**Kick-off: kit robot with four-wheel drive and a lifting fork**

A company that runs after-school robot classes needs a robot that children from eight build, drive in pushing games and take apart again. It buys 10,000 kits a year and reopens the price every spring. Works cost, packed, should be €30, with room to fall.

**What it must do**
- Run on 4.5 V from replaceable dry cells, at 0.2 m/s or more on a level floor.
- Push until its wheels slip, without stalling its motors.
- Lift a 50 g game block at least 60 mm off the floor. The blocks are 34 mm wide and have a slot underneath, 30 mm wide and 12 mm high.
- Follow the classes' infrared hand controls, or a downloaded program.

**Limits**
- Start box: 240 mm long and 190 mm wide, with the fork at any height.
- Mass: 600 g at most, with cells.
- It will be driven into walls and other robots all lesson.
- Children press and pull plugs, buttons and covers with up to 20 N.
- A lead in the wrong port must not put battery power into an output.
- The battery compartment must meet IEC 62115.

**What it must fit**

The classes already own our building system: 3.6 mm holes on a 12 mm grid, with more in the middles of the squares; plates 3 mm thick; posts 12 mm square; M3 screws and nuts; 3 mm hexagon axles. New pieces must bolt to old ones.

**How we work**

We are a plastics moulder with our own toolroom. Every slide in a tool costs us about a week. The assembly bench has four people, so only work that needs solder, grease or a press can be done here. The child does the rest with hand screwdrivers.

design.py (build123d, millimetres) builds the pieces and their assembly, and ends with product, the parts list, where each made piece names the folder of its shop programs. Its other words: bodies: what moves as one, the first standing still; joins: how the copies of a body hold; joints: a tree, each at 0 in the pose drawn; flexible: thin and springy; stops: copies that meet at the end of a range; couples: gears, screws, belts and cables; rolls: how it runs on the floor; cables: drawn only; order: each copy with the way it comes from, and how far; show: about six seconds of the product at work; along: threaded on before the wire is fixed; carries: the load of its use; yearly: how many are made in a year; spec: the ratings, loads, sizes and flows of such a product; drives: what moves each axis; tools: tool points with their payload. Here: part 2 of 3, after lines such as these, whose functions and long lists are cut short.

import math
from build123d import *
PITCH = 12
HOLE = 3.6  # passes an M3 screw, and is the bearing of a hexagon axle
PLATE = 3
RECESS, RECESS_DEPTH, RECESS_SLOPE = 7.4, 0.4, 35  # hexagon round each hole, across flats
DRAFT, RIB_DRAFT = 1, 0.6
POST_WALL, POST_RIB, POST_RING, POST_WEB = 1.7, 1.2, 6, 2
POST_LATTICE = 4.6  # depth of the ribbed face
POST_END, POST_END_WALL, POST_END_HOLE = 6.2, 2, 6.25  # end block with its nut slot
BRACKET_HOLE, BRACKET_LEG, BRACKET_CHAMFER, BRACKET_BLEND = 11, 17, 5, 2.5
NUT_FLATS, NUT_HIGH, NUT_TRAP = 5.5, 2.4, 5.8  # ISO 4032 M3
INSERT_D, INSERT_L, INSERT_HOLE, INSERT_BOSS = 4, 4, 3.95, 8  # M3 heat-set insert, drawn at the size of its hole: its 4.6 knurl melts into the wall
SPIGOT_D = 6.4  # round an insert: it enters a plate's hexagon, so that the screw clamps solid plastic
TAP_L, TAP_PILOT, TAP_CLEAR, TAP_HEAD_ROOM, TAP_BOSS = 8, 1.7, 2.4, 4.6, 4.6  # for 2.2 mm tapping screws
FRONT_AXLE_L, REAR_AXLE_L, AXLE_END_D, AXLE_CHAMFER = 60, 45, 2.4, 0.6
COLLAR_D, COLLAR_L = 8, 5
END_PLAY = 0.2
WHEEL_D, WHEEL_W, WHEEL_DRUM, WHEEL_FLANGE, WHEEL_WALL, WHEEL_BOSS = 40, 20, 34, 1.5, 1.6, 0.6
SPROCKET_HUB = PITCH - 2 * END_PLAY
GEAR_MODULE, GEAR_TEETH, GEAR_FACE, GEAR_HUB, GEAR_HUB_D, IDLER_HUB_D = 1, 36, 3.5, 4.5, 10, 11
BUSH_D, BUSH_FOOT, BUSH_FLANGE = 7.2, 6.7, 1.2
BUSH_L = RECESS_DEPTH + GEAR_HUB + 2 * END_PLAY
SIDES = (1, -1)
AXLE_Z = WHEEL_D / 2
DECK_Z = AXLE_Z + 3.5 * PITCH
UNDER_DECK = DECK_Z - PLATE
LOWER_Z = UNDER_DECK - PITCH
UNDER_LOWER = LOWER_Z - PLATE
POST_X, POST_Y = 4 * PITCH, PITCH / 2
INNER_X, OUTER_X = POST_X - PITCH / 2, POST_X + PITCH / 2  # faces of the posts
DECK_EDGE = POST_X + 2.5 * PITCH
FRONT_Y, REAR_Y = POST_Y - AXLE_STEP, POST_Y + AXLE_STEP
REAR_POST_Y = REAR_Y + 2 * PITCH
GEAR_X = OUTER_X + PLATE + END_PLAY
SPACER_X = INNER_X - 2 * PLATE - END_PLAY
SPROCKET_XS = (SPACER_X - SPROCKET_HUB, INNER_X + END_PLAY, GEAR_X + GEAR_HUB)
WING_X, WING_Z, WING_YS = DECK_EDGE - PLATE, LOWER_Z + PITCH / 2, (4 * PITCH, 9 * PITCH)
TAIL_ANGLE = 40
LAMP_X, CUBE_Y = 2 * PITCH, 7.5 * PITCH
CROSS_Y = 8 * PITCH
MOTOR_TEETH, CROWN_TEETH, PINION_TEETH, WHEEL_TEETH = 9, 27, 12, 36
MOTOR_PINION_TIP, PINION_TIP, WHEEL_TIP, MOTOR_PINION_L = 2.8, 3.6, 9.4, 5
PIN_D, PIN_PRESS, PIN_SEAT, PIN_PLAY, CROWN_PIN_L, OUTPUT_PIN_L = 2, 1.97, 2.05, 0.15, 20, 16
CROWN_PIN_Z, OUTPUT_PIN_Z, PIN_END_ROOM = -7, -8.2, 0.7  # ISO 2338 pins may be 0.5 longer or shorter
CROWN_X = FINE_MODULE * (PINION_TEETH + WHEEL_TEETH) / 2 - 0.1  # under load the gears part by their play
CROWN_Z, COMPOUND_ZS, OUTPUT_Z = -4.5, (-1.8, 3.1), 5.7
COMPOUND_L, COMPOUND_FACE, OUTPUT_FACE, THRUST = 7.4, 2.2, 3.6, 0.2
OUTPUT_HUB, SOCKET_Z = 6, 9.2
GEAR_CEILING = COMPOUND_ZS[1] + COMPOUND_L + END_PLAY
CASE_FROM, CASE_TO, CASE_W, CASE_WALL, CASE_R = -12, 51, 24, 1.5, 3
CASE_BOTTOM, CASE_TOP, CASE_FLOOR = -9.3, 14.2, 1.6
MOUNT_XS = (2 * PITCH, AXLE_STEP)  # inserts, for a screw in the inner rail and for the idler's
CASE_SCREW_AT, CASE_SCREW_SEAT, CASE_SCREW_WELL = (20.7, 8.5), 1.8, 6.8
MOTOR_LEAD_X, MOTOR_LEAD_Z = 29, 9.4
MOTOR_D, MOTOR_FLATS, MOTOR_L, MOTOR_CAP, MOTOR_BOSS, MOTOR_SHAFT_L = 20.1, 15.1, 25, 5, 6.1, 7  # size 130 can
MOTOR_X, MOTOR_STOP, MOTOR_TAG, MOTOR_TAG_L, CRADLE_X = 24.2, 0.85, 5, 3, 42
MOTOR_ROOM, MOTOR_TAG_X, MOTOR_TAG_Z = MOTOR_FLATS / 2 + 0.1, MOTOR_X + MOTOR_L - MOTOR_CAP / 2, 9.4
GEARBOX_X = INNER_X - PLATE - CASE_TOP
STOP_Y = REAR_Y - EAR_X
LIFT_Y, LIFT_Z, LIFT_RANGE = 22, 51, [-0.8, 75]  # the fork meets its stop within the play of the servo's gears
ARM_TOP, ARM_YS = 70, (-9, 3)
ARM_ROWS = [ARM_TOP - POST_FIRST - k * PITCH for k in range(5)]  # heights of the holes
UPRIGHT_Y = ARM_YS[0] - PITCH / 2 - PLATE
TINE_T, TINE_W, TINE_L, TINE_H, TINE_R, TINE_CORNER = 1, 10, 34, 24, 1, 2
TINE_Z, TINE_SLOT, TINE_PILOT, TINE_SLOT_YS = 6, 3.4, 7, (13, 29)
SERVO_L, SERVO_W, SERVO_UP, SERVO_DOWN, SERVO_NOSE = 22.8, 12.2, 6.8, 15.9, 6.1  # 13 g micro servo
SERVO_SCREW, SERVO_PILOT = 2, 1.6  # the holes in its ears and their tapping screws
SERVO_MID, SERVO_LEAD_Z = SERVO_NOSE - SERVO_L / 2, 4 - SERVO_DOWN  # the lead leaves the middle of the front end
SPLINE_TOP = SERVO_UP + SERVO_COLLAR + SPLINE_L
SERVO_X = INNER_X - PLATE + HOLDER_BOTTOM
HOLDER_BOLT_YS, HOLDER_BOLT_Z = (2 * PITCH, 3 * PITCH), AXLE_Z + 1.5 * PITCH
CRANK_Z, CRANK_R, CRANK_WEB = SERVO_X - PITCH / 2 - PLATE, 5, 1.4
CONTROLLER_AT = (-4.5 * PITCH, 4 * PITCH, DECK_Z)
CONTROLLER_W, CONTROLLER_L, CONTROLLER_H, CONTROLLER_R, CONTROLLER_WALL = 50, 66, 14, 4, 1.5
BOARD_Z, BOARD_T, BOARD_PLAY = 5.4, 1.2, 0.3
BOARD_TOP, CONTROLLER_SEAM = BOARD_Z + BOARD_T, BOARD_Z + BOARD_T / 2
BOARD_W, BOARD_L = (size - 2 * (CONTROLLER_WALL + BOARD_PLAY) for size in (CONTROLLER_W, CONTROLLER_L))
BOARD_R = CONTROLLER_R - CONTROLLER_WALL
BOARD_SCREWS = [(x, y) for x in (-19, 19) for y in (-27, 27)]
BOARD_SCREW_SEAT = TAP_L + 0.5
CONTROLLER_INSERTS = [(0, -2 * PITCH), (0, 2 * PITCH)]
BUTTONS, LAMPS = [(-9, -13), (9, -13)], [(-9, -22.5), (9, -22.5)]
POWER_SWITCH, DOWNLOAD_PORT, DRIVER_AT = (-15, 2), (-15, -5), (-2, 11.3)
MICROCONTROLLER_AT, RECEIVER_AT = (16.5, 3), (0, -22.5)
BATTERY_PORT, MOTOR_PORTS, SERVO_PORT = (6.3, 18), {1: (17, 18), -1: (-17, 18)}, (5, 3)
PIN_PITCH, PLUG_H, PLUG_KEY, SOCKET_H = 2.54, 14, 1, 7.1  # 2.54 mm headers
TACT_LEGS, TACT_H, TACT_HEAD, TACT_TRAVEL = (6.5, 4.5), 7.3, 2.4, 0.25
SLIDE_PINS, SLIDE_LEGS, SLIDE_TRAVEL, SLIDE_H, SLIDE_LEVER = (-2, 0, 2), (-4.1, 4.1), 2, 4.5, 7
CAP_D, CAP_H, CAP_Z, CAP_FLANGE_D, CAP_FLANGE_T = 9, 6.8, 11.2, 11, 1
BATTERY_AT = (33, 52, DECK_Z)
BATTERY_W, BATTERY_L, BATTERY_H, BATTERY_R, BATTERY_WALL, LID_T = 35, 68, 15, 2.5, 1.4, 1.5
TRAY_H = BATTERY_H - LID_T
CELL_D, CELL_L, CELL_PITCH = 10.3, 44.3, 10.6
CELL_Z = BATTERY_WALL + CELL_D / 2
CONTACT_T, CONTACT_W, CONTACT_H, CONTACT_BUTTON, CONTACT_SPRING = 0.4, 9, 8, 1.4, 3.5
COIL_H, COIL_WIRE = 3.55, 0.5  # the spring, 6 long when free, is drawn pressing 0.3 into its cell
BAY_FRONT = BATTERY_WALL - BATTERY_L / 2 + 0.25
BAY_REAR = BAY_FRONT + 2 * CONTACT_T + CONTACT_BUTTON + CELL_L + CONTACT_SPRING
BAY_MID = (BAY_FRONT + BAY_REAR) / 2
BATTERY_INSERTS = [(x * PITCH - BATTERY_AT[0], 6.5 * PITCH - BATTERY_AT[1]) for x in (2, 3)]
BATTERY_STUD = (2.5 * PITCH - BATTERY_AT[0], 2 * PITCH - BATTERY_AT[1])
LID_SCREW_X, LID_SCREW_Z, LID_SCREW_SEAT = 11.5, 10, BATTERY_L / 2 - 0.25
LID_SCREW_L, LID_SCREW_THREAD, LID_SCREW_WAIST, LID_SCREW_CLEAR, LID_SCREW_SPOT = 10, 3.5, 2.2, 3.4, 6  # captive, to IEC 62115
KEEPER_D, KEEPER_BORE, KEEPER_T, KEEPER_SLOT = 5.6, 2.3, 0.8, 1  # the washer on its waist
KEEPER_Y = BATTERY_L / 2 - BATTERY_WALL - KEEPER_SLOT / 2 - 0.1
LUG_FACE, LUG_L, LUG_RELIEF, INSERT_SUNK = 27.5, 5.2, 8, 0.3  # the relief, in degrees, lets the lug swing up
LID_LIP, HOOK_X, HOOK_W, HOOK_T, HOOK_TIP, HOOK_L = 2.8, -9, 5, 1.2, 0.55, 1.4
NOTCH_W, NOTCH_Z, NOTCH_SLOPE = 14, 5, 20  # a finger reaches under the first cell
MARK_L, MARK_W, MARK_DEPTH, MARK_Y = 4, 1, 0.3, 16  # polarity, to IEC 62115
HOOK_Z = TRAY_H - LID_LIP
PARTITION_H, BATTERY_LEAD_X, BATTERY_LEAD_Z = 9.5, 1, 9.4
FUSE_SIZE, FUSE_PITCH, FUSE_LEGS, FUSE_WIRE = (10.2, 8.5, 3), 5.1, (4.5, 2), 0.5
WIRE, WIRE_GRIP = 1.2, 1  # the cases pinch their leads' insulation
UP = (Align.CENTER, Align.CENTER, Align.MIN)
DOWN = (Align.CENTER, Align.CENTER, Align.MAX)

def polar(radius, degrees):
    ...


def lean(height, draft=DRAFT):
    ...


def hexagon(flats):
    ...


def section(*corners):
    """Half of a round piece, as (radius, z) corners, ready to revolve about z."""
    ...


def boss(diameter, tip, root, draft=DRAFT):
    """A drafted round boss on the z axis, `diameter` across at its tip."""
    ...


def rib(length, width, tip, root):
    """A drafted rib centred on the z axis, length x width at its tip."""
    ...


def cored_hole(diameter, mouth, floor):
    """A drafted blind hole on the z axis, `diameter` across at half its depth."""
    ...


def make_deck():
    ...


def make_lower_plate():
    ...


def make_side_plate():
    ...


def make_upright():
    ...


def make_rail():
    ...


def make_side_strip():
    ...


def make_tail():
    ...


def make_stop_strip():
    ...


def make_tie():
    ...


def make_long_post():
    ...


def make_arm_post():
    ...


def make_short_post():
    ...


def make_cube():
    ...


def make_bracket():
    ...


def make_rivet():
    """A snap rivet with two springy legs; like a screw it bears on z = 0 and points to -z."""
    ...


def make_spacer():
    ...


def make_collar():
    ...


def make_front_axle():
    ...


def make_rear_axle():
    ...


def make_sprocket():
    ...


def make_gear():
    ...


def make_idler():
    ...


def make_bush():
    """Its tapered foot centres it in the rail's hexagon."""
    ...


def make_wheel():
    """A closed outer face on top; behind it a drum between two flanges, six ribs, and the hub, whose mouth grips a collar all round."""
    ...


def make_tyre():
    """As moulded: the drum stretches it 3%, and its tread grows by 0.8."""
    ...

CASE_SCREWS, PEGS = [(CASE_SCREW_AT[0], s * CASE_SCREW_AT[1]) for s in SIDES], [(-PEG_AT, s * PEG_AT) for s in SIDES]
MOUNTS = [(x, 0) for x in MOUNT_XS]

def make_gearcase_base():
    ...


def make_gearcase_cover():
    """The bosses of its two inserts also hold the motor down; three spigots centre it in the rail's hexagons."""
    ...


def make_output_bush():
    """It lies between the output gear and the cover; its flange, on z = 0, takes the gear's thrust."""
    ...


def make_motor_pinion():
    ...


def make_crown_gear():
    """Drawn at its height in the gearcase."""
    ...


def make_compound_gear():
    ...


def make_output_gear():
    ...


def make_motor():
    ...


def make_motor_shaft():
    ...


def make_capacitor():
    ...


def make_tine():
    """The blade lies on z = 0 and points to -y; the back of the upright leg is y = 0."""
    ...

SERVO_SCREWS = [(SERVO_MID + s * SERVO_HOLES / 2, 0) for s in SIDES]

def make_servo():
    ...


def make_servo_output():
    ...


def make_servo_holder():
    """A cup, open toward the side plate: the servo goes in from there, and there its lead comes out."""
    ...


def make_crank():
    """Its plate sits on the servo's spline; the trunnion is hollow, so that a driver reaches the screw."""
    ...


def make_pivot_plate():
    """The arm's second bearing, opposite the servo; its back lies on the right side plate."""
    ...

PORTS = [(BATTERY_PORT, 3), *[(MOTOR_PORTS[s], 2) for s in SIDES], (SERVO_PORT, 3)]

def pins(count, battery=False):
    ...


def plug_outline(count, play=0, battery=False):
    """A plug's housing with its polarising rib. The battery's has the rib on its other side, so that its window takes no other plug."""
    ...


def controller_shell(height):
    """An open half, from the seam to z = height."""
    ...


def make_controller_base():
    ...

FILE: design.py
def make_controller_cover():
    ceiling = CONTROLLER_H - CONTROLLER_WALL
    with BuildPart() as cover:
        add(controller_shell(CONTROLLER_H))
        with Locations(*BOARD_SCREWS):
            add(boss(TAP_HEAD_ROOM + 2.2, BOARD_TOP, ceiling))
            add(boss(TAP_HEAD_ROOM, BOARD_SCREW_SEAT, CONTROLLER_H, RIB_DRAFT), mode=Mode.SUBTRACT)
            Cylinder(TAP_CLEAR / 2, CONTROLLER_H, align=UP, mode=Mode.SUBTRACT)
        with BuildSketch(Plane.XY.offset(ceiling)):
            with Locations(*BUTTONS):
                Circle(CAP_D / 2 + 0.3)
            with Locations(*LAMPS):
                Circle(2.7)
            with Locations(POWER_SWITCH):
                Rectangle(3 + SLIDE_TRAVEL, 2.5)
            with Locations(DOWNLOAD_PORT):
                Rectangle(3 * PIN_PITCH + 0.6, PIN_PITCH + 0.6)
            for port, count in PORTS:
                with Locations(port):
                    add(plug_outline(count, 0.5, port == BATTERY_PORT))
        extrude(amount=CONTROLLER_WALL, mode=Mode.SUBTRACT)
    return cover.part


def make_board():
    with BuildPart() as board:
        with BuildSketch():
            RectangleRounded(BOARD_W, BOARD_L, BOARD_R)
            with Locations(*BOARD_SCREWS):
                Circle(TAP_CLEAR / 2, mode=Mode.SUBTRACT)
            for port, count in [*PORTS, (DOWNLOAD_PORT, 3)]:
                with Locations(port), Locations(*pins(count, port == BATTERY_PORT)):
                    Circle(0.5, mode=Mode.SUBTRACT)
            with Locations(*BUTTONS), GridLocations(*TACT_LEGS, 2, 2):
                Circle(0.5, mode=Mode.SUBTRACT)
            with Locations(*LAMPS), Locations(*pins(2)):
                Circle(0.45, mode=Mode.SUBTRACT)
            with Locations(POWER_SWITCH):
                with Locations(*[(x, 0) for x in SLIDE_PINS]):
                    Circle(0.45, mode=Mode.SUBTRACT)
                with Locations(*[(x, 0) for x in SLIDE_LEGS]):
                    Circle(0.75, mode=Mode.SUBTRACT)
        extrude(amount=BOARD_T)
    return board.part


def make_button_cap():
    socket = BOARD_TOP + TACT_H - CAP_Z
    with BuildPart() as cap:
        add(boss(CAP_D - 2 * lean(CAP_H), CAP_H, 0))
        fillet(cap.edges().group_by(Axis.Z)[-1], 0.8)
        Cylinder(CAP_FLANGE_D / 2, CAP_FLANGE_T, align=UP)  # keeps the cap under the cover
        add(boss(CAP_D - 2.2 - 2 * lean(CAP_H), CAP_H - 1.5, 0), mode=Mode.SUBTRACT)
        add(boss(4.4, 0, CAP_H - 1.5))
        Box(TACT_HEAD - 0.06, TACT_HEAD - 0.06, socket, align=UP, mode=Mode.SUBTRACT)
        Cylinder(0.9, CAP_H - 1.5, align=UP, mode=Mode.SUBTRACT)
    return cap.part


def make_push_switch():
    with BuildPart() as body:
        Box(6, 6, 3.5, align=UP)
        with Locations((0, 0, 3.5)):
            Hole(1.8, 1.05)
        with Locations((0, 0, 1.3)), GridLocations(*TACT_LEGS, 2, 2):
            Box(0.6, 0.7, 4.5, align=DOWN)
    return body.part


def make_push_switch_stem():
    with BuildPart() as stem:
        with Locations((0, 0, 2.7)):
            Cylinder(1.75, 1.6, align=UP)
            Box(TACT_HEAD, TACT_HEAD, TACT_H - 2.7, align=UP)
    return stem.part


def make_slide_switch():
    with BuildPart() as body:
        Box(8.6, 4.4, SLIDE_H, align=UP)
        with Locations((0, 0, SLIDE_H)):
            Box(2 + SLIDE_TRAVEL, 1.7, 1, align=DOWN, mode=Mode.SUBTRACT)
        with Locations(*[(x, 0) for x in SLIDE_PINS]):
            Box(0.6, 0.4, 3, align=DOWN)
        with Locations(*[(x, 0) for x in SLIDE_LEGS]):
            Box(0.3, 1.1, 3, align=DOWN)
    return body.part


def make_slide_switch_lever():
    with BuildPart() as lever:
        with Locations((-SLIDE_TRAVEL / 2, 0, SLIDE_H + SLIDE_LEVER)):
            Box(2, 1.5, SLIDE_LEVER + 0.95, align=DOWN)
    return lever.part


def make_lamp():
    with BuildPart() as lamp:
        Cylinder(2.9, 1, align=UP)
        Cylinder(2.5, 8.6, align=UP)
        fillet(lamp.edges().group_by(Axis.Z)[-1], 2.4)
        with Locations(*pins(2)):
            Box(0.5, 0.5, 4, align=DOWN)
    return lamp.part


def make_motor_driver():
    """JEDEC MO-153 HTSSOP-16, leads 0.65 apart."""
    with BuildPart() as chip:
        with Locations((0, 0, 0.1)):
            Box(5, 4.4, 1, align=UP)
        with GridLocations(0.65, 0, 8, 1):
            Box(0.25, 6.4, 0.2, align=UP)
    return chip.part


def make_microcontroller():
    """JEDEC MS-013 SOIC-20, leads 1.27 apart."""
    with BuildPart() as chip:
        with Locations((0, 0, 0.1)):
            Box(7.5, 12.8, 2.5, align=UP)
        with GridLocations(0, 1.27, 1, 10):
            Box(10.3, 0.4, 0.3, align=UP)
    return chip.part


def make_infrared_receiver():
    """Its lens looks up through the smoked cover."""
    with BuildPart() as receiver:
        Box(6.8, 3, 2, align=UP)
        Cylinder(1.4, 3.2, align=UP)
    return receiver.part


def header(count, battery=False):
    with BuildPart() as strip:
        Box(count * PIN_PITCH, PIN_PITCH, PIN_PITCH, align=UP)
        with Locations((0, 0, -3)), Locations(*pins(count, battery)):
            Box(0.64, 0.64, 9 + PIN_PITCH, align=UP)
    return strip.part


def plug(count, battery=False):
    with BuildPart() as housing:
        extrude(plug_outline(count, 0, battery), PLUG_H)
        with Locations(*pins(count, battery)):
            Box(0.62, 0.62, 6.5, align=UP, mode=Mode.SUBTRACT)
    return housing.part


def make_header_2():
    return header(2)


def make_header_3():
    return header(3)


def make_battery_header():
    return header(3, battery=True)


def make_download_socket():
    with BuildPart() as socket:
        Box(3 * PIN_PITCH, PIN_PITCH, SOCKET_H, align=UP)
        with Locations(*pins(3)):
            Box(0.6, 0.25, 3, align=DOWN)
            with Locations((0, 0, SOCKET_H)):
                Box(0.9, 0.9, 6, align=DOWN, mode=Mode.SUBTRACT)
    return socket.part


def make_battery_plug():
    """Its poles are too far apart to meet both pins of a motor port, and its peg keeps it off the servo's."""
    return plug(3, battery=True)


def make_motor_plug():
    return plug(2)


def make_servo_plug():
    return plug(3)


# ---- Battery case
def finger_notch(play=0):
    """The notch in the tray's inner side wall; with some play, the lid's tab that closes it."""
    low, flare = NOTCH_Z + play, lean(TRAY_H - NOTCH_Z - play, NOTCH_SLOPE)
    half = NOTCH_W / 2 - play
    with BuildPart() as notch:
        with BuildSketch(Plane.YZ.offset(-BATTERY_W / 2)) as outline:
            Polygon((BAY_MID - half, low), (BAY_MID + half, low), (BAY_MID + half + flare, TRAY_H), (BAY_MID - half - flare, TRAY_H), align=None)
            fillet(outline.vertices().group_by(Axis.Y)[0], 3 - play)
        extrude(amount=BATTERY_WALL + 0.3)
    return notch.part


def make_battery_tray():
    floor, inner_w, inner_l = BATTERY_WALL, BATTERY_W - 2 * BATTERY_WALL, BATTERY_L - 2 * BATTERY_WALL
    cheek = inner_w / 2 + 0.3 - LID_SCREW_X - LID_SCREW_CLEAR / 2
    with BuildPart() as tray:
        with BuildSketch(Plane.XY.offset(TRAY_H)):
            RectangleRounded(BATTERY_W, BATTERY_L, BATTERY_R)
        extrude(amount=TRAY_H, dir=(0, 0, -1), taper=DRAFT)
        with BuildSketch(Plane.XY.offset(TRAY_H)):
            RectangleRounded(inner_w, inner_l, BATTERY_R - BATTERY_WALL)
        extrude(amount=TRAY_H - floor, dir=(0, 0, -1), taper=DRAFT, mode=Mode.SUBTRACT)
        with Locations((0, BAY_REAR + 0.7)):  # partition
            add(rib(inner_w + 0.5, 1.2, PARTITION_H, floor))
        with Locations(*[(s * CELL_PITCH / 2, BAY_MID) for s in SIDES]):  # ribs between the cells
            add(rib(1.1, BAY_REAR - BAY_FRONT - 3, floor + 2, floor))
        with Locations(*[(s * x, y) for s in SIDES for x in (CELL_PITCH / 2, inner_w / 2 - 0.6) for y in (BAY_FRONT + 1.7, BAY_REAR - 1.7)]):  # keep the contacts upright
            add(rib(3, 1.1, CELL_Z + 1, floor))
        with Locations((0, BAY_FRONT + 0.5), (0, BAY_REAR - 0.5)):  # ledges that the contacts stand on
            add(rib(inner_w + 0.5, 1.6, CELL_Z - CONTACT_H / 2, floor))
        with Locations((CELL_PITCH / 2, BAY_FRONT + 0.5), (-CELL_PITCH / 2, BAY_REAR - 0.5)):  # keep neighbouring contacts apart
            add(rib(1.1, 2, CELL_Z + 1, floor))
        with Locations(*BATTERY_INSERTS):
            add([boss(INSERT_BOSS, INSERT_L + 2.4, floor), boss(SPIGOT_D, -RECESS_DEPTH, 0)])
            add(cored_hole(INSERT_HOLE, -RECESS_DEPTH, INSERT_L + 1.2), mode=Mode.SUBTRACT)
        with Locations(BATTERY_STUD):
            add(boss(HOLE - 0.4, -2, 0, draft=3))
        with Locations((BATTERY_LEAD_X, BATTERY_L / 2)):
            add(rib(WIRE_GRIP, 4, BATTERY_LEAD_Z - WIRE, TRAY_H), mode=Mode.SUBTRACT)
        with Locations((HOOK_X, -BATTERY_L / 2, HOOK_Z + HOOK_T / 2)):  # window for the lid's hook
            Box(HOOK_W + 0.6, 2 * BATTERY_WALL + 0.4, HOOK_T + 0.4, mode=Mode.SUBTRACT)
        add(finger_notch(), mode=Mode.SUBTRACT)
        for k in (-1, 0, 1):  # plus and minus; the outer cells point forward
            plus = -MARK_Y if k else MARK_Y
            with Locations((k * CELL_PITCH, BAY_MID + plus, floor), (k * CELL_PITCH, BAY_MID - plus, floor)):
                Box(MARK_L, MARK_W, MARK_DEPTH, align=DOWN, mode=Mode.SUBTRACT)
            with Locations((k * CELL_PITCH, BAY_MID + plus, floor)):
                Box(MARK_W, MARK_L, MARK_DEPTH, align=DOWN, mode=Mode.SUBTRACT)
        jamb = inner_l / 2 - LUG_FACE
        with Locations(*[(LID_SCREW_X + s * (LID_SCREW_CLEAR + cheek) / 2, inner_l / 2 + 0.3 - jamb / 2) for s in SIDES]):  # the lid's lug is drawn against these
            add(rib(cheek - 0.2, jamb, TRAY_H - 0.3, floor))
        with Locations((LID_SCREW_X, KEEPER_Y)):  # the washer's ledge and slot
            add(rib(KEEPER_D, 2 * KEEPER_SLOT, LID_SCREW_Z - KEEPER_D / 2, floor))
            add(rib(KEEPER_D + 0.2, KEEPER_SLOT, LID_SCREW_Z - KEEPER_D / 2, TRAY_H), mode=Mode.SUBTRACT)
        with Locations(Location((LID_SCREW_X, LID_SCREW_SEAT, LID_SCREW_Z), (-90, 0, 0))):
            Cylinder(LID_SCREW_SPOT / 2, 1, align=UP, mode=Mode.SUBTRACT)
            Cylinder(LID_SCREW_CLEAR / 2, LID_SCREW_SEAT - KEEPER_Y, align=DOWN, mode=Mode.SUBTRACT)
    return tray.part


def make_battery_lid():
    """Drawn at its height on the tray: a lip locates it and covers the front contacts. It swings on a sloped hook at the front, and a lug at the back takes the screw."""
    width, length, foot = BATTERY_W - 2 * BATTERY_WALL - 0.3, BATTERY_L - 2 * BATTERY_WALL - 0.3, LID_SCREW_Z - INSERT_BOSS / 2
    with BuildPart() as tab:
        add(finger_notch(END_PLAY))
        with Locations(((BATTERY_WALL + 0.15 - BATTERY_W) / 2, BAY_MID)):
            add(rib(BATTERY_WALL + 0.15 - 2 * lean(TRAY_H - NOTCH_Z, RIB_DRAFT), BATTERY_L, NOTCH_Z, TRAY_H), mode=Mode.INTERSECT)
    with BuildPart() as lug:
        with Locations((LID_SCREW_X, LUG_FACE - LUG_L / 2)):
            add(rib(INSERT_BOSS - 0.2, LUG_L, foot, TRAY_H))
        fillet(lug.edges().filter_by(Axis.Y).group_by(Axis.Z)[0], 3)
        with BuildSketch(Plane.YZ):
            Polygon((LUG_FACE + 0.2, LID_SCREW_Z + 1), (LUG_FACE + 0.2 - lean(LID_SCREW_Z + 1 - foot, LUG_RELIEF), foot), (LUG_FACE + 0.2, foot), align=None)
        extrude(amount=BATTERY_W, mode=Mode.SUBTRACT)
        with Locations(Location((LID_SCREW_X, LUG_FACE, LID_SCREW_Z), (90, 0, 0))):
            add(cored_hole(INSERT_HOLE, -0.2, LUG_L + 0.2), mode=Mode.SUBTRACT)
    with BuildPart() as lid:
        with BuildSketch(Plane.XY.offset(TRAY_H)):
            RectangleRounded(BATTERY_W, BATTERY_L, BATTERY_R)
        extrude(amount=LID_T)
        fillet(lid.edges().group_by(Axis.Z)[-1], 1)
        with BuildSketch(Plane.XY.offset(TRAY_H)):
            RectangleRounded(width, length, 1.5)
            Rectangle(width - 2.4, length - 2.4, mode=Mode.SUBTRACT)
            with Locations((0, BAY_REAR)):  # covers the rear contacts
                Rectangle(width - 1, 1.2)
            with Locations((CELL_PITCH / 2, BAY_REAR)):  # way for the lead
                Rectangle(3, 3, mode=Mode.SUBTRACT)
            with Locations((LID_SCREW_X - INSERT_BOSS / 2 - 1.5, LUG_FACE - LUG_L - 1.5)):  # room for the lug and the screw
                Rectangle(BATTERY_W, BATTERY_L, align=(Align.MIN, Align.MIN), mode=Mode.SUBTRACT)
        extrude(amount=-LID_LIP)
        with Locations(*[(k * CELL_PITCH, BAY_MID) for k in (-1, 0, 1)]):  # keep the cells down
            add(rib(1.1, CELL_L - 10, CELL_Z + CELL_D / 2 + 0.3, TRAY_H))
        with BuildSketch(Plane.YZ.offset(HOOK_X)):
            with Locations((-length / 2, HOOK_Z)):
                Polygon((0, 0), (0, HOOK_T), (-0.15, HOOK_T), (-HOOK_L, HOOK_TIP), (-HOOK_L, 0), align=None)
        extrude(amount=HOOK_W / 2, both=True)
        add([tab.part, lug.part])
    return lid.part


def contact(poles):
    """A plate against the end wall, on z = 0, with a stamped button ("+") or a conical spring ("-") for each cell, and rolled edges."""
    width = CONTACT_W + CELL_PITCH * (len(poles) - 1)
    coil = Helix(pitch=COIL_H / 3, height=COIL_H, radius=3.3, center=(0, 0, CONTACT_T), cone_angle=-28)
    with BuildPart() as spring:
        with BuildSketch(Plane(coil @ 0, z_dir=coil % 0)):
            Circle(COIL_WIRE / 2)
        sweep(path=coil, is_frenet=True)
    with BuildPart() as plate:
        Box(width, CONTACT_H, CONTACT_T, align=UP)
        with GridLocations(width - 0.8, 0, 2, 1):
            Box(0.8, CONTACT_H, 1, align=UP)
        for k, pole in enumerate(poles):
            with Locations(((k - (len(poles) - 1) / 2) * CELL_PITCH, 0)):
                if pole == "+":
                    Cylinder(2, CONTACT_T + CONTACT_BUTTON, align=UP)
                else:
                    add(spring.part)
    return plate.part


def make_bridge_contact():
    return contact("-+")


def make_plus_contact():
    return contact("+")


def make_minus_contact():
    return contact("-")


def make_fuse():
    """Its long leg ends at the origin, in a foot that is soldered to the minus contact."""
    with BuildPart() as fuse:
        with Locations((FUSE_PITCH / 2, FUSE_LEGS[0] + FUSE_SIZE[1] / 2)):
            Box(*FUSE_SIZE)
        fillet(fuse.edges(), 1.2)
        for x, leg in zip((0, FUSE_PITCH), FUSE_LEGS):
            with Locations((x, FUSE_LEGS[0] + 1 - (leg + 1) / 2)):
                Cylinder(FUSE_WIRE / 2, leg + 1, rotation=(90, 0, 0))
        Box(3, FUSE_WIRE, 0.8, align=(Align.CENTER, Align.MIN, Align.CENTER))
    return fuse.part


def make_cell():
    with BuildPart() as cell:
        Cylinder(CELL_D / 2, CELL_L - 1.2, align=UP)
        chamfer(cell.edges().filter_by(GeomType.CIRCLE), 0.4)
        Cylinder(1.85, CELL_L, align=UP)
    return cell.part


# ---- Standard parts
def pan_screw(d, length, head, high, point=0.0):
    with BuildPart() as screw:
        tip = (0.1 * d, point) if point else (0.38 * d, 0.12 * d)
        revolve(section((0, -length), (tip[0], -length), (d / 2, tip[1] - length), (d / 2, 0), (head / 2, 0), (head / 2, high), (0, high)))
        fillet(screw.edges().group_by(Axis.Z)[-1], 0.55 * high)
        with Locations((0, 0, high)):
            for angle in (0, 90):
                Box(d, 0.22 * d, 0.6 * high, rotation=(0, 0, angle), align=DOWN, mode=Mode.SUBTRACT)
    return screw.part


def make_screw(length):
    return pan_screw(3, length, 5.6, 2.4)


def make_crank_screw():
    return pan_screw(2, 5, 4, 1.6)


def make_lid_screw():
    """Waisted: undone, it stays in the tray, held by the washer behind its thread."""
    with BuildPart() as screw:
        add(make_screw(LID_SCREW_L))
        revolve(section((LID_SCREW_WAIST / 2, 0), (2, 0), (2, LID_SCREW_THREAD - LID_SCREW_L), (LID_SCREW_WAIST / 2, LID_SCREW_THREAD - LID_SCREW_L)), mode=Mode.SUBTRACT)
    return screw.part


def make_retaining_washer():
    with BuildPart() as washer:
        Cylinder(KEEPER_D / 2, KEEPER_T)
        Cylinder(KEEPER_BORE / 2, KEEPER_T, mode=Mode.SUBTRACT)
    return washer.part


def make_tapping_screw():
    return pan_screw(2.2, TAP_L, 4.2, 1.8, point=1.76)


def make_servo_screw():
    return pan_screw(SERVO_SCREW, TAP_L, 3.8, 1.6, point=1.6)


def make_nut():
    with BuildPart() as nut:
        extrude(hexagon(NUT_FLATS), NUT_HIGH)
        revolve(section((1.5, 0), (NUT_FLATS / 2, 0), (3.3, 0.35), (3.3, NUT_HIGH - 0.35), (NUT_FLATS / 2, NUT_HIGH), (1.5, NUT_HIGH)), mode=Mode.INTERSECT)
    return nut.part


def make_insert():
    with BuildPart() as insert:
        Cylinder(INSERT_D / 2, INSERT_L, align=DOWN)
        Cylinder(1.5, INSERT_L, align=DOWN, mode=Mode.SUBTRACT)
    return insert.part


def make_pin(length):
    with BuildPart() as pin:
        Cylinder(PIN_D / 2, length, align=UP)
        chamfer(pin.edges().filter_by(GeomType.CIRCLE), 0.2)
    return pin.part


# ---- Places
X, Y, Z = Vector(1, 0, 0), Vector(0, 1, 0), Vector(0, 0, 1)


def at(point, up=Z, along=None):
    """Puts a piece's origin on the point, its z along `up` and its x along `along`."""
    return Plane(origin=point, x_dir=along or (X if abs(up.Y) > 0.5 else Y), z_dir=up).location


def place_of(frame, *point):
    return (frame * Pos(*point)).position


def on_axle(s, x, y, along=None):
    return at((s * x, y, AXLE_Z), s * X, along)


GEARBOX = {s: on_axle(s, GEARBOX_X, REAR_Y, -Y) for s in SIDES}
MOTOR = {s: GEARBOX[s] * at((MOTOR_X, 0, 0), -X) for s in SIDES}
SERVO = at((SERVO_X, LIFT_Y, LIFT_Z), -X, -Y)
CONTROLLER, BATTERY = Pos(*CONTROLLER_AT), Pos(*BATTERY_AT)
ON_BOARD = CONTROLLER * Pos(0, 0, BOARD_TOP)
FUSE_AT = (-CELL_PITCH, BAY_REAR, PARTITION_H + 0.5)
TAIL_WAY = Vector(0, *polar(1, -TAIL_ANGLE))
SUNK = PLATE - RECESS_DEPTH  # what a screw grips of a plate
THROUGH_POST = POST_LATTICE + POST_WEB


def both(x, y, z, way, corners=None):
    """A bolt on the left side and its twin on the right: its head, the way it points, and the way its nut's corners point."""
    return [(Vector(s * x, y, z), Vector(s * way.X, way.Y, way.Z), corners and Vector(s * corners.X, corners.Y, corners.Z)) for s in SIDES]


def one(x, y, z, way):
    return [(Vector(x, y, z), way, None)]


# Each joint of the frame: screw length, grip to its nut (None: it goes into an insert), and its bolts
BOLTS = {
    "deck": (8, SUNK + POST_END_WALL, both(POST_X, POST_Y, DECK_Z - RECESS_DEPTH, -Z, Y)),
    "cube": (20, 2 * PLATE + PITCH - RECESS_DEPTH, both(POST_X, CUBE_Y, DECK_Z - RECESS_DEPTH, -Z)),
    "bracket": (20, PLATE + PITCH + SUNK, both(OUTER_X + PLATE, POST_Y, AXLE_Z + 2 * PITCH, -X, Z)),
    "side strip": (8, SUNK + POST_END_WALL, both(WING_X + SUNK, WING_YS[0], WING_Z, -X, Z)),
    "tail": (10, PLATE + SUNK + POST_END_WALL, both(DECK_EDGE + SUNK, WING_YS[1], WING_Z, -X, Z)),
    "upright": (30, PLATE + 2 * PITCH, [b for z in ARM_ROWS[:2] for b in one(0, UPRIGHT_Y, z - PITCH / 2, Y)]),
    "tine": (6, TINE_T + SUNK, [b for z in ARM_ROWS[3:] for b in both(PITCH / 2, UPRIGHT_Y - TINE_T, z, Y)]),
    "tie": (12, SUNK + THROUGH_POST, [b for y in ARM_YS for b in one(PITCH / 2 + SUNK, y, ARM_ROWS[0], -X)]),
    "crank": (12, PLATE + THROUGH_POST, [b for z in ARM_ROWS[1:3] for b in one(PITCH / 2 + PLATE, ARM_YS[1], z, -X)]),
    "holder": (10, 2 * PLATE, [b for y in HOLDER_BOLT_YS for b in both(INNER_X - 2 * PLATE, y, HOLDER_BOLT_Z, X)]),
    "stop strip": (8, SUNK + PLATE, both(PITCH, STOP_Y - SUNK, AXLE_Z, Y, X)),
    "gearmotor": (8, None, both(INNER_X, REAR_Y - MOUNT_XS[0], AXLE_Z, -X)),
    "idler": (30, None, both(OUTER_X + SUNK + BUSH_L + BUSH_FLANGE, POST_Y, AXLE_Z, -X)),
    "rail": (20, 2 * SUNK + PITCH, both(OUTER_X + SUNK, REAR_POST_Y, AXLE_Z, -X)),
    "side plate": (12, THROUGH_POST + SUNK, both(INNER_X + THROUGH_POST, REAR_POST_Y, AXLE_Z + PITCH, -X)),
    "lower plate": (10, SUNK + PLATE + POST_END_WALL, both(POST_X, REAR_POST_Y, LOWER_Z - RECESS_DEPTH, -Z, X)),
    "wing post": (12, THROUGH_POST + PLATE, [b for y in WING_YS for b in both(OUTER_X, y, LOWER_Z + THROUGH_POST, -Z)]),
    "edge strip": (8, 2 * SUNK, [b for y in (REAR_POST_Y, REAR_POST_Y + PITCH) for b in both(DECK_EDGE - PITCH / 2, y, LOWER_Z - RECESS_DEPTH, -Z)]),
    "cross plate": (8, 2 * SUNK, [b for y in (CROSS_Y - PITCH / 2, CROSS_Y + PITCH / 2) for b in both(3 * PITCH, y, DECK_Z - RECESS_DEPTH, -Z)]),
    "battery": (6, None, [b for x, y in BATTERY_INSERTS for b in one(BATTERY_AT[0] + x, BATTERY_AT[1] + y, UNDER_DECK, Z)]),
    "controller": (6, None, [b for x, y in CONTROLLER_INSERTS for b in one(CONTROLLER_AT[0] + x, CONTROLLER_AT[1] + y, UNDER_DECK, Z)]),
}
SCREW_LENGTHS = sorted({length for length, _, _ in BOLTS.values()})
SCREWS = {n: [(joint, head, at(head, -way)) for joint, (length, _, bolts) in BOLTS.items() if length == n for head, way, _ in bolts] for n in SCREW_LENGTHS}
NUTS = [(joint, head, at(head + way * grip, way, corners)) for joint, (_, grip, bolts) in BOLTS.items() if grip for head, way, corners in bolts]

if __name__ == "__main__":
    deck, lower_plate, side_plate, rail, side_strip, tail = make_deck(), make_lower_plate(), make_side_plate(), make_rail(), make_side_strip(), make_tail()
    long_post, short_post, cube, bracket, rivet, spacer, collar = make_long_post(), make_short_post(), make_cube(), make_bracket(), make_rivet(), make_spacer(), make_collar()
    front_axle, rear_axle, sprocket, gear, idler, bush = make_front_axle(), make_rear_axle(), make_sprocket(), make_gear(), make_idler(), make_bush()
    wheel, tyre, tine, nut, insert = make_wheel(), make_tyre(), make_tine(), make_nut(), make_insert()
    gearcase_base, gearcase_cover, motor, motor_shaft, capacitor = make_gearcase_base(), make_gearcase_cover(), make_motor(), make_motor_shaft(), make_capacitor()
    motor_pinion, crown_gear, compound_gear, output_gear = make_motor_pinion(), make_crown_gear(), make_compound_gear(), make_output_gear()
    crown_pin, output_pin, tapping, servo_screw = make_pin(CROWN_PIN_L), make_pin(OUTPUT_PIN_L), make_tapping_screw(), make_servo_screw()
    push_switch, stem, button_cap, lamp, header_2, motor_plug = make_push_switch(), make_push_switch_stem(), make_button_cap(), make_lamp(), make_header_2(), make_motor_plug()
    output_bush, cell, bridge_contact, screw = make_output_bush(), make_cell(), make_bridge_contact(), {n: make_screw(n) for n in SCREW_LENGTHS}
    lamp_foot, cell_start = POST_Y - BRACKET_HOLE, CONTACT_T + CONTACT_SPRING
    assembly = Compound(children=[
        *[at((s * POST_X, 4.5 * PITCH, UNDER_DECK)) * deck for s in SIDES],  # Deck
        *[at((s * (POST_X + PITCH), 5.5 * PITCH, UNDER_LOWER)) * lower_plate for s in SIDES],  # Lower plate
        at((0, CROSS_Y, UNDER_DECK), -Z, X) * side_plate,  # Cross plate-1
        *[at((s * INNER_X, REAR_Y, AXLE_Z + 1.5 * PITCH), -s * X) * side_plate for s in SIDES],  # Side plate
        *[at((s * x, POST_Y + PITCH, AXLE_Z), s * out * X) * rail for s in SIDES for x, out in ((INNER_X, -1), (OUTER_X, 1))],  # Rail
        at((0, STOP_Y, AXLE_Z), -Y) * make_stop_strip(),  # Stop strip-1
        *[at((s * WING_X, sum(WING_YS) / 2, WING_Z), s * X) * side_strip for s in SIDES],  # Side strip

        *[at((s * (DECK_EDGE - PITCH / 2), 6 * PITCH, UNDER_LOWER), -Z) * tail for s in SIDES],  # Edge strip
        *[at(Vector(s * DECK_EDGE, WING_YS[1], WING_Z) + TAIL_WAY * 1.5 * PITCH, s * X, TAIL_WAY) * tail for s in SIDES],  # Tail
        *[at((s * POST_X, POST_Y, UNDER_DECK), -Y, -Z) * long_post for s in SIDES],  # Long post
        *[at((s * POST_X, REAR_POST_Y, UNDER_LOWER - PLATE), -s * X, -Z) * short_post for s in SIDES],  # Rear post
        *[at((s * WING_X, y, WING_Z), -Z, -s * X) * short_post for s in SIDES for y in WING_YS],  # Short post
        *[at((s * LAMP_X, POST_Y, DECK_Z + PITCH / 2), X) * cube for s in SIDES],  # Cube
        *[at((s * POST_X, CUBE_Y, WING_Z), X) * cube for s in SIDES],  # Cube
        *[at((s * LAMP_X, lamp_foot, DECK_Z + PITCH + PLATE), -Z) * bracket for s in SIDES],  # Bracket
        *[at((s * (OUTER_X + PLATE), lamp_foot, AXLE_Z + 2 * PITCH), -s * X) * bracket for s in SIDES],  # Bracket
        *[at((s * LAMP_X, POST_Y, DECK_Z + PITCH + PLATE)) * rivet for s in SIDES],  # Rivet
        *[place * spacer for s in SIDES for place in (on_axle(s, SPACER_X, FRONT_Y), at((s * POST_X, REAR_POST_Y, UNDER_LOWER - PLATE)))],  # Spacer
        *[on_axle(s, (SPROCKET_XS[0] + SPROCKET_XS[2] + SPROCKET_HUB - FRONT_AXLE_L) / 2, FRONT_Y) * front_axle for s in SIDES],  # Front axle
        *[on_axle(s, GEARBOX_X + SOCKET_Z + END_PLAY / 2, REAR_Y) * rear_axle for s in SIDES],  # Rear axle
        *[on_axle(s, x, FRONT_Y) * sprocket for s in SIDES for x in SPROCKET_XS],  # Sprocket
        *[on_axle(s, x, y) * collar for s in SIDES for x, y in ((SPROCKET_XS[0] - COLLAR_L, FRONT_Y), (SPROCKET_XS[2] + SPROCKET_HUB, FRONT_Y), (OUTER_X - END_PLAY - COLLAR_L, REAR_Y), (GEAR_X + GEAR_HUB, REAR_Y))],  # Collar
        *[on_axle(s, GEAR_X, y) * gear for s in SIDES for y in (FRONT_Y, REAR_Y)],  # Gear
        *[on_axle(s, GEAR_X, POST_Y) * idler for s in SIDES],  # Idler
        *[on_axle(s, OUTER_X + SUNK, POST_Y) * bush for s in SIDES],  # Idler bush
        *[on_axle(s, GEAR_X + GEAR_HUB, REAR_Y) * wheel for s in SIDES],  # Wheel
        *[on_axle(s, GEAR_X + GEAR_HUB + WHEEL_BOSS + WHEEL_FLANGE, REAR_Y) * tyre for s in SIDES],  # Tyre
        *[GEARBOX[s] * gearcase_base for s in SIDES],  # Gearcase base
        *[GEARBOX[s] * gearcase_cover for s in SIDES],  # Gearcase cover
        *[MOTOR[s] * motor for s in SIDES],  # Motor
        *[MOTOR[s] * motor_shaft for s in SIDES],  # Motor shaft
        *[MOTOR[s] * Pos(0, 0, MOTOR_SHAFT_L - MOTOR_PINION_L) * motor_pinion for s in SIDES],  # Motor pinion
        *[GEARBOX[s] * Pos(MOTOR_TAG_X, 0, MOTOR_TAG_Z) * capacitor for s in SIDES],  # Motor capacitor
        *[GEARBOX[s] * Pos(CROWN_X, 0, CROWN_PIN_Z) * crown_pin for s in SIDES],  # Crown pin
        *[GEARBOX[s] * Pos(0, 0, OUTPUT_PIN_Z) * output_pin for s in SIDES],  # Output pin
        *[GEARBOX[s] * Pos(CROWN_X, 0) * crown_gear for s in SIDES],  # Crown gear
        *[GEARBOX[s] * Pos(x, 0, z) * compound_gear for s in SIDES for x, z in zip((0, CROWN_X), COMPOUND_ZS)],  # Compound gear
        *[GEARBOX[s] * Pos(0, 0, OUTPUT_Z) * output_gear for s in SIDES],  # Output gear
        *[GEARBOX[s] * Pos(0, 0, GEAR_CEILING) * output_bush for s in SIDES],  # Output bush
        *[GEARBOX[s] * Pos(x, y, CASE_TOP + RECESS_DEPTH) * insert for s in SIDES for x, y in MOUNTS],  # Insert
        *[GEARBOX[s] * at((x, y, -CASE_SCREW_SEAT), -Z) * tapping for s in SIDES for x, y in CASE_SCREWS],  # Case screw
        SERVO * make_servo_holder(),  # Servo holder-1
        SERVO * make_servo(),  # Servo-1
        SERVO * make_servo_output(),  # Servo output-1
        *[SERVO * at((x, y, 0), -Z) * servo_screw for x, y in SERVO_SCREWS],  # Servo screw
        SERVO * Pos(0, 0, CRANK_Z) * make_crank(),  # Crank-1
        SERVO * Pos(0, 0, SPLINE_TOP + CRANK_WEB) * make_crank_screw(),  # Crank screw-1
        at((PLATE - INNER_X, LIFT_Y, LIFT_Z), X) * make_pivot_plate(),  # Pivot plate-1
        at((0, ARM_YS[1], ARM_TOP), X, -Z) * long_post,  # Long post-3
        at((0, ARM_YS[0], ARM_TOP), X, -Z) * make_arm_post(),  # Arm post-1
        at((PITCH / 2, sum(ARM_YS) / 2, ARM_ROWS[0]), X) * make_tie(),  # Tie-1
        at((0, UPRIGHT_Y, ARM_ROWS[2]), Y, Z) * make_upright(),  # Upright-1
        *[Pos(s * PITCH / 2, UPRIGHT_Y, TINE_Z) * tine for s in SIDES],  # Tine
        CONTROLLER * make_controller_base(),  # Controller base-1
        CONTROLLER * make_controller_cover(),  # Controller cover-1
        CONTROLLER * Pos(0, 0, BOARD_Z) * make_board(),  # Board-1
        *[CONTROLLER * at((x, y, -RECESS_DEPTH), -Z) * insert for x, y in CONTROLLER_INSERTS],  # Insert
        *[CONTROLLER * Pos(x, y, BOARD_SCREW_SEAT) * tapping for x, y in BOARD_SCREWS],  # Case screw
        ON_BOARD * Pos(*DRIVER_AT) * make_motor_driver(),  # Motor driver-1
        ON_BOARD * Pos(*MICROCONTROLLER_AT) * make_microcontroller(),  # Microcontroller-1
        ON_BOARD * Pos(*RECEIVER_AT) * make_infrared_receiver(),  # Infrared receiver-1
        *[ON_BOARD * Pos(*place) * push_switch for place in BUTTONS],  # Push switch
        *[ON_BOARD * Pos(*place) * stem for place in BUTTONS],  # Push switch stem
        *[CONTROLLER * Pos(*place, CAP_Z) * button_cap for place in BUTTONS],  # Button cap
        *[ON_BOARD * Pos(*place) * lamp for place in LAMPS],  # Lamp
        ON_BOARD * Pos(*POWER_SWITCH) * make_slide_switch(),  # Power switch-1
        ON_BOARD * Pos(*POWER_SWITCH) * make_slide_switch_lever(),  # Power switch lever-1
        ON_BOARD * Pos(*BATTERY_PORT) * make_battery_header(),  # Battery header-1
        *[ON_BOARD * Pos(*MOTOR_PORTS[s]) * header_2 for s in SIDES],  # Header
        ON_BOARD * Pos(*SERVO_PORT) * make_header_3(),  # Servo header-1
        ON_BOARD * Pos(*DOWNLOAD_PORT) * make_download_socket(),  # Download socket-1
        ON_BOARD * Pos(*BATTERY_PORT, PIN_PITCH) * make_battery_plug(),  # Battery plug-1
        *[ON_BOARD * Pos(*MOTOR_PORTS[s], PIN_PITCH) * motor_plug for s in SIDES],  # Motor plug
        ON_BOARD * Pos(*SERVO_PORT, PIN_PITCH) * make_servo_plug(),  # Servo plug-1
        BATTERY * make_battery_tray(),  # Battery tray-1
        BATTERY * make_battery_lid(),  # Battery lid-1
        *[BATTERY * at((x, y, -RECESS_DEPTH), -Z) * insert for x, y in BATTERY_INSERTS],  # Insert
        BATTERY * at((LID_SCREW_X, LUG_FACE - INSERT_SUNK, LID_SCREW_Z), Y) * insert,  # Insert-9
        BATTERY * at((LID_SCREW_X, LID_SCREW_SEAT, LID_SCREW_Z), Y) * make_lid_screw(),  # Lid screw-1
        BATTERY * at((LID_SCREW_X, KEEPER_Y, LID_SCREW_Z), Y) * make_retaining_washer(),  # Retaining washer-1
        BATTERY * Pos(*FUSE_AT) * make_fuse(),  # Fuse-1
        BATTERY * at((-CELL_PITCH, BAY_REAR, CELL_Z), -Y) * make_minus_contact(),  # Minus contact-1
        BATTERY * at((-CELL_PITCH / 2, BAY_FRONT, CELL_Z), Y, -X) * bridge_contact,  # Bridge contact-1
        BATTERY * at((CELL_PITCH / 2, BAY_REAR, CELL_Z), -Y, -X) * bridge_contact,  # Bridge contact-2
        BATTERY * at((CELL_PITCH, BAY_FRONT, CELL_Z), Y) * make_plus_contact(),  # Plus contact-1
        *[BATTERY * (at((k * CELL_PITCH, BAY_REAR - cell_start, CELL_Z), -Y) if k else at((0, BAY_FRONT + cell_start, CELL_Z), Y)) * cell for k in (-1, 0, 1)],  # Cell
        *[place * screw[6] for _, _, place in SCREWS[6]],  # Screw M3x6
        *[place * screw[8] for _, _, place in SCREWS[8]],  # Screw M3x8
        *[place * screw[10] for _, _, place in SCREWS[10]],  # Screw M3x10
        *[place * screw[12] for _, _, place in SCREWS[12]],  # Screw M3x12
        *[place * screw[20] for _, _, place in SCREWS[20]],  # Screw M3x20
        *[place * screw[30] for _, _, place in SCREWS[30]],  # Screw M3x30
        *[place * nut for _, _, place in NUTS],  # Nut
    ])


# ---- Names of copies
SIDE_NAMES = {1: "left", -1: "right"}


def side(piece, s, each=1, first=0):
    """The copies of a piece on one side, where each side has `each` of them after the `first` ones."""
    return [f"{piece}-{first + (0 if s > 0 else each) + k + 1}" for k in range(each)]


def numbered(piece, *numbers):
    return [f"{piece}-{n}" for n in numbers]


def screws(joint, s=0):
    length = BOLTS[joint][0]
    return [f"Screw M3x{length}-{k + 1}" for k, (name, head, _) in enumerate(SCREWS[length]) if name == joint and s * head.X >= 0]


def nuts(joint, s=0):
    return [f"Nut-{k + 1}" for k, (name, head, _) in enumerate(NUTS) if name == joint and s * head.X >= 0]


# ---- Order of assembly
def put(copies, way=None, travel=40):
    return {"put": copies, **({"from": list(way), "travel": travel} if way else {})}


def bolted(joint, way, s=0, reach=10):
    """Screws from one side, then their nuts from the other."""
    return [put(screws(joint, s), way), put(nuts(joint, s), -way, reach)]


def trapped(joint, way):
    """Nuts into their traps, then the screws."""
    return bolted(joint, way)[::-1]


def group(name, *steps):
    return {"group": name, "steps": list(steps)}


def drive_steps(s):
    """The gearmotor, screwed to its rail, with the rear axle in its socket."""
    out, name, compound = s * X, SIDE_NAMES[s], side("Compound gear", s, 2)
    return [
        group(f"{name} motor", put(side("Motor", s) + side("Motor shaft", s)), put(side("Motor pinion", s), Y, 10), put(side("Motor capacitor", s), out, 10)),
        group(f"{name} gearcase cover", put(side("Gearcase cover", s)), put(side("Insert", s, 2), out, 10)),
        group(f"{name} drive", put(side("Gearcase base", s)), put(side("Crown pin", s) + side("Output pin", s), out), put(side("Crown gear", s), out),
              put([f"@{name} motor"], out), put(compound[:1], out), put(compound[1:], out), put(side("Output gear", s), out),
              put(side("Output bush", s), out), put([f"@{name} gearcase cover"], out), put(side("Case screw", s, 2), -out),
              put(side("Rail", s, 2)[:1], out), put(screws("gearmotor", s), out), put(side("Rear axle", s), out, 50), put(side("Collar", s, 4)[2:3], out)),
    ]


def wing_steps(s):
    """Each nut goes into its slot just before its screw."""
    out, name, posts = s * X, SIDE_NAMES[s], side("Short post", s, 2)
    return [
        group(f"{name} side strip", put(posts[:1]), put(nuts("side strip", s), -Z, 15), put(side("Side strip", s), out), put(screws("side strip", s), out),
              put(posts[1:], -out), put(nuts("tail", s), -Z, 15), put(side("Tail", s), out), put(screws("tail", s), out)),
        group(f"{name} rear post", put(side("Rear post", s)), put(nuts("lower plate", s), -out, 15)),
        group(f"{name} wing", put(side("Lower plate", s)), put(side("Edge strip", s), -Z), *bolted("edge strip", Z, s), put([f"@{name} side strip"], Z), *bolted("wing post", Z, s),
              put(screws("lower plate", s), Z), put(side("Spacer", s, 2)[1:], -Z), put([f"@{name} rear post"], -Z)),
    ]


def half_steps(s):
    """One side of the robot. Each plate is screwed on before the next piece comes."""
    out, name = s * X, SIDE_NAMES[s]
    sprockets, collars = side("Sprocket", s, 3), side("Collar", s, 4)
    case, mount = ("@battery case", "battery") if s > 0 else ("@controller", "controller")
    return [
        group(f"{name} idler", put(screws("idler", s)), put(side("Idler bush", s), -out), put(side("Idler", s), -out)),
        group(f"{name} front axle", put(side("Front axle", s)), put(collars[:1], -out), put(sprockets[:1], out, 70), put(side("Spacer", s, 2)[:1], out, 60)),
        group(f"{name} wheel", put(side("Wheel", s)), put(side("Tyre", s), -out, 25), put(collars[3:], -out, 10)),
        group(f"{name} deck", put(side("Deck", s)), put([case], Z), put(screws(mount), -Z), put(side("Cube", s), Z), put(side("Bracket", s), Z), put(side("Rivet", s), Z)),
        group(f"{name} half", put([f"@{name} wing"]), put(side("Side plate", s), -out), *bolted("side plate", out, s),
              put(side("Long post", s), -Y), put(side("Bracket", s, first=2), out), *bolted("bracket", out, s),
              put(side("Rail", s, 2)[1:], out), put(screws("rail", s), out), put([f"@{name} drive"], -out, 60), put(nuts("rail", s), -out, 10),
              put(["@lift" if s > 0 else "Pivot plate-1"], -out), *bolted("holder", -out, s, 45), put([f"@{name} idler"], out),
              put(sprockets[1:2], -Y), put([f"@{name} front axle"], -out, 70), put(side("Gear", s, 2), out), put(sprockets[2:], out), put(collars[1:2], out), put([f"@{name} wheel"], out),
              put([f"@{name} deck"], Z), put(nuts("deck", s), -Y, 15), put(screws("deck", s), Z), put(side("Cube", s, first=2), -out), *bolted("cube", Z, s)),
    ]


ORDER = [
    group("board", put(["Board-1"]), put(["Motor driver-1", "Microcontroller-1", "Infrared receiver-1"], Z),
          put(["Push switch-1", "Push switch stem-1"], Z), put(["Push switch-2", "Push switch stem-2"], Z), put(["Power switch-1", "Power switch lever-1"], Z),
          put(numbered("Lamp", 1, 2) + numbered("Header", 1, 2) + ["Battery header-1", "Servo header-1", "Download socket-1"], Z)),
    group("controller", put(["Controller base-1"]), put(numbered("Insert", 5, 6), -Z, 10), put(["@board"], Z), put(numbered("Button cap", 1, 2), Z),
          put(["Controller cover-1"], Z), put(numbered("Case screw", 5, 6, 7, 8), Z)),
    group("battery lid", put(["Battery lid-1"]), put(["Insert-9"], Y, 15)),
    group("battery case", put(["Battery tray-1"]), put(numbered("Insert", 7, 8), -Z, 10), put(["Minus contact-1", "Plus contact-1", *numbered("Bridge contact", 1, 2)], Z),
          put(["Fuse-1"], Z), put(["Retaining washer-1"], Z)),
    group("fork", put(["Upright-1"]), put(numbered("Tine", 1, 2), -Y), *bolted("tine", -Y)),
    group("arm", put(["Long post-3"]), put(["Crank-1"], Y), *trapped("crank", X), put(["Arm post-1"], -Y), put(["Tie-1"], X), *trapped("tie", X)),
    group("lift", put(["Servo holder-1"]), put(["Servo-1", "Servo output-1"], X), put(numbered("Servo screw", 1, 2), X), put(["@arm"], -X), put(["Crank screw-1"], -X, 60)),
    *[step for s in SIDES for step in drive_steps(s) + wing_steps(s) + half_steps(s)],
    put(["@left half"]), put(["Cross plate-1"], -Z, 70), *bolted("cross plate", Z, 1), put(["@right half"], -X, 70), *bolted("cross plate", Z, -1),
    put(["Stop strip-1"], -Y, 50), *bolted("stop strip", -Y), put(["@fork"], -Y), put(screws("upright"), -Y), {"put": nuts("upright"), "path": [[0, 3.5, 0], [0, 0, 45]]},
    *[put([cell], Z) for cell in numbered("Cell", 1, 2, 3)],
    {"put": ["@battery lid"], "turn": {"at": list(place_of(BATTERY, 0, -BATTERY_L / 2, TRAY_H)), "axis": [1, 0, 0], "angle": 25}, "path": [[0, 1.8, 0.8], [0, 0, 30]]},
    put(["Lid screw-1"], Y),
    put(["Battery plug-1", "Servo plug-1", *numbered("Motor plug", 1, 2)], Z),
]


# ---- Leads
def plug_ends(port, count):
    """Where each wire leaves its plug, straight up."""
    return [[(place_of(ON_BOARD * Pos(*port), x, y, PIN_PITCH + PLUG_H), Z)] for x, y in pins(count, port == BATTERY_PORT)]


def lead(starts, way, ends, colours):
    """Wires side by side along one way, each with its own first and last points and directions."""
    way, wires = [Vector(*p) for p in way], []
    for k, (start, end, colour) in enumerate(zip(starts, ends, colours)):
        points, across, run = [start[-1][0], *way, end[0][0]], X, []
        for before, here, after in zip(points, points[1:], points[2:]):
            heading = ((here - before).normalized() + (after - here).normalized()).normalized()
            across = (across - heading * across.dot(heading)).normalized()
            run.append((here + across * (k - (len(colours) - 1) / 2) * WIRE, heading))
        wires.append({"d": WIRE, "finish": f"{colour} plastic", "through": [["frame", [round(c, 2) for c in p], [round(c, 3) for c in d.normalized()]] for p, d in start + run + end]})
    return wires


def motor_ends(s):
    """Each wire drops through the cover's upper slot and runs beside the can to its tag."""
    def run(z, *inside):
        slot = [((MOTOR_LEAD_X, -s * (CASE_W / 2 + y), z), -Z) for y in (1, -CASE_WALL)]
        return [(place_of(GEARBOX[s], *point), way) for point, way in slot + list(inside)]

    far = run(MOTOR_LEAD_Z + WIRE / 2, ((MOTOR_LEAD_X + 4.5, -s * 6, 10.8), -Y), ((MOUNT_XS[1] + 0.5, -s * 6, 10.8), -Y), ((CRADLE_X, -s * 0.5, 10.8), -Z), ((MOTOR_TAG_X - 1, s * MOTOR_TAG, MOTOR_TAG_Z), -Y - Z))
    near = run(MOTOR_LEAD_Z - WIRE / 2, ((MOTOR_LEAD_X + 4.5, -s * 6, 8.8), -Y), ((MOTOR_TAG_X - 1, -s * MOTOR_TAG, MOTOR_TAG_Z), -Y))
    return [far, near][::s]


def in_battery(*run):
    return [(place_of(BATTERY, *point), way) for point, way in run]


def through_slot(z):
    return [((BATTERY_LEAD_X, BATTERY_L / 2 + y, z), -Y) for y in (1, -3)]


BATTERY_ENDS = [
    in_battery(*through_slot(BATTERY_LEAD_Z + WIRE / 2), ((CELL_PITCH / 2, BAY_REAR + 1, 11.6), -Y), ((CELL_PITCH / 2, BAY_FRONT + 6, 10.4), -Y), ((CELL_PITCH - 4, BAY_FRONT + 1, 10), -Y)),
    in_battery(*through_slot(BATTERY_LEAD_Z - WIRE / 2), ((BATTERY_LEAD_X, BAY_REAR + 9, FUSE_AT[2]), -Y), ((FUSE_AT[0] + FUSE_PITCH, BAY_REAR + 3, FUSE_AT[2]), -X)),
]
SERVO_TURN, SERVO_RISE = 4.3, 1.6  # the servo's lead turns back inside its holder, and climbs over the side plate
SERVO_ENDS = [[(place_of(SERVO, SERVO_NOSE + polar(SERVO_TURN, a)[1], k * WIRE + SERVO_RISE * a / 180, SERVO_LEAD_Z - SERVO_TURN + polar(SERVO_TURN, a)[0]),
                Vector(*polar(math.pi * SERVO_TURN, 90 + a), -SERVO_RISE)) for a in (180, 135, 90, 45, 0)] for k in (1, 0, -1)]


def made(folder, material, finish, **more):
    return {"folder": folder, "material": material, "finish": finish, **more}


def hinge(name, point, axis, **more):
    return {"name": name, "type": "hinge", "on": "frame", "moves": name, "at": list(point), "axis": list(axis), **more}


def drive_train(s):
    """Bodies, joints and couples of one side, from the motor to the front roller."""
    n, compound, gears = SIDE_NAMES[s], side("Compound gear", s, 2), side("Gear", s, 2)
    crown, output, idler, collars = side("Crown gear", s), side("Output gear", s), side("Idler", s), side("Collar", s, 4)
    bodies = {
        f"{n} rotor": side("Motor shaft", s) + side("Motor pinion", s), f"{n} crown": crown, f"{n} second gear": compound[:1], f"{n} third gear": compound[1:],
        f"{n} wheel": output + side("Rear axle", s) + collars[2:] + gears[1:] + side("Wheel", s) + side("Tyre", s), f"{n} idler": idler,
        f"{n} roller": side("Front axle", s) + side("Sprocket", s, 3) + gears[:1] + collars[:2] + side("Spacer", s, 2)[:1],
    }
    joints = [
        hinge(f"{n} wheel", (s * POST_X, REAR_Y, AXLE_Z), X), hinge(f"{n} idler", (s * (GEAR_X + GEAR_HUB / 2), POST_Y, AXLE_Z), X), hinge(f"{n} roller", (s * POST_X, FRONT_Y, AXLE_Z), X),
        hinge(f"{n} third gear", place_of(GEARBOX[s], CROWN_X, 0, COMPOUND_ZS[1] + COMPOUND_L / 2), X), hinge(f"{n} second gear", place_of(GEARBOX[s], 0, 0, COMPOUND_ZS[0] + COMPOUND_L / 2), X),
        hinge(f"{n} crown", place_of(GEARBOX[s], CROWN_X, 0, 0), X), hinge(f"{n} rotor", MOTOR[s].position, Y),
    ]
    stage = -WHEEL_TEETH / PINION_TEETH
    couples = [{"follows": f"{n} {follows}", "drive": f"{n} {drive}", "ratio": ratio, "between": between} for follows, drive, ratio, between in (
        ("third gear", "wheel", stage, compound[1:] + output), ("second gear", "third gear", stage, compound), ("crown", "second gear", stage, crown + compound[:1]),
        ("rotor", "crown", -s * CROWN_TEETH / MOTOR_TEETH, side("Motor pinion", s) + crown), ("idler", "wheel", -1, idler + gears[1:]), ("roller", "idler", -1, gears[:1] + idler))]
    return bodies, joints, couples


TRAINS = [drive_train(s) for s in SIDES]
MOTOR_NAME = f"brushed DC motor 130, 4.5 V, 12000 rpm, stall 0.0038 N m at 1.25 A, knurled shaft ending {MOTOR_SHAFT_L} mm from the can, tags at the side"
SERVO_NAME = "hobby servo micro 13 g, metal gears, 4.8 V, 0.18 N m"
TACT_NAME = "tactile switch 6 x 6 x 7.3, through-hole, square head, 1.6 N"
SLIDE_NAME = "slide switch SPDT, 8.6 x 4.4, 2 mm travel, lever 7"
GREY, BLACK, WHITE, BLUE, PALE = "#c9c8d4 plastic", "#262426 plastic", "#f4f1f2 plastic", "#1f6db8 plastic", "#e9dcd8 plastic"

product = {
    "name": "Construction-kit robot with four-wheel drive and a lifting fork",
    "yearly": 10000,
    "pieces": {
        "Deck": made("deck", "ABS", GREY),
        "Lower plate": made("lower_plate", "ABS", GREY),
        "Cross plate": made("side_plate", "ABS", BLACK),
        "Side plate": made("side_plate", "ABS", BLACK),
        "Upright": made("upright", "ABS", GREY),
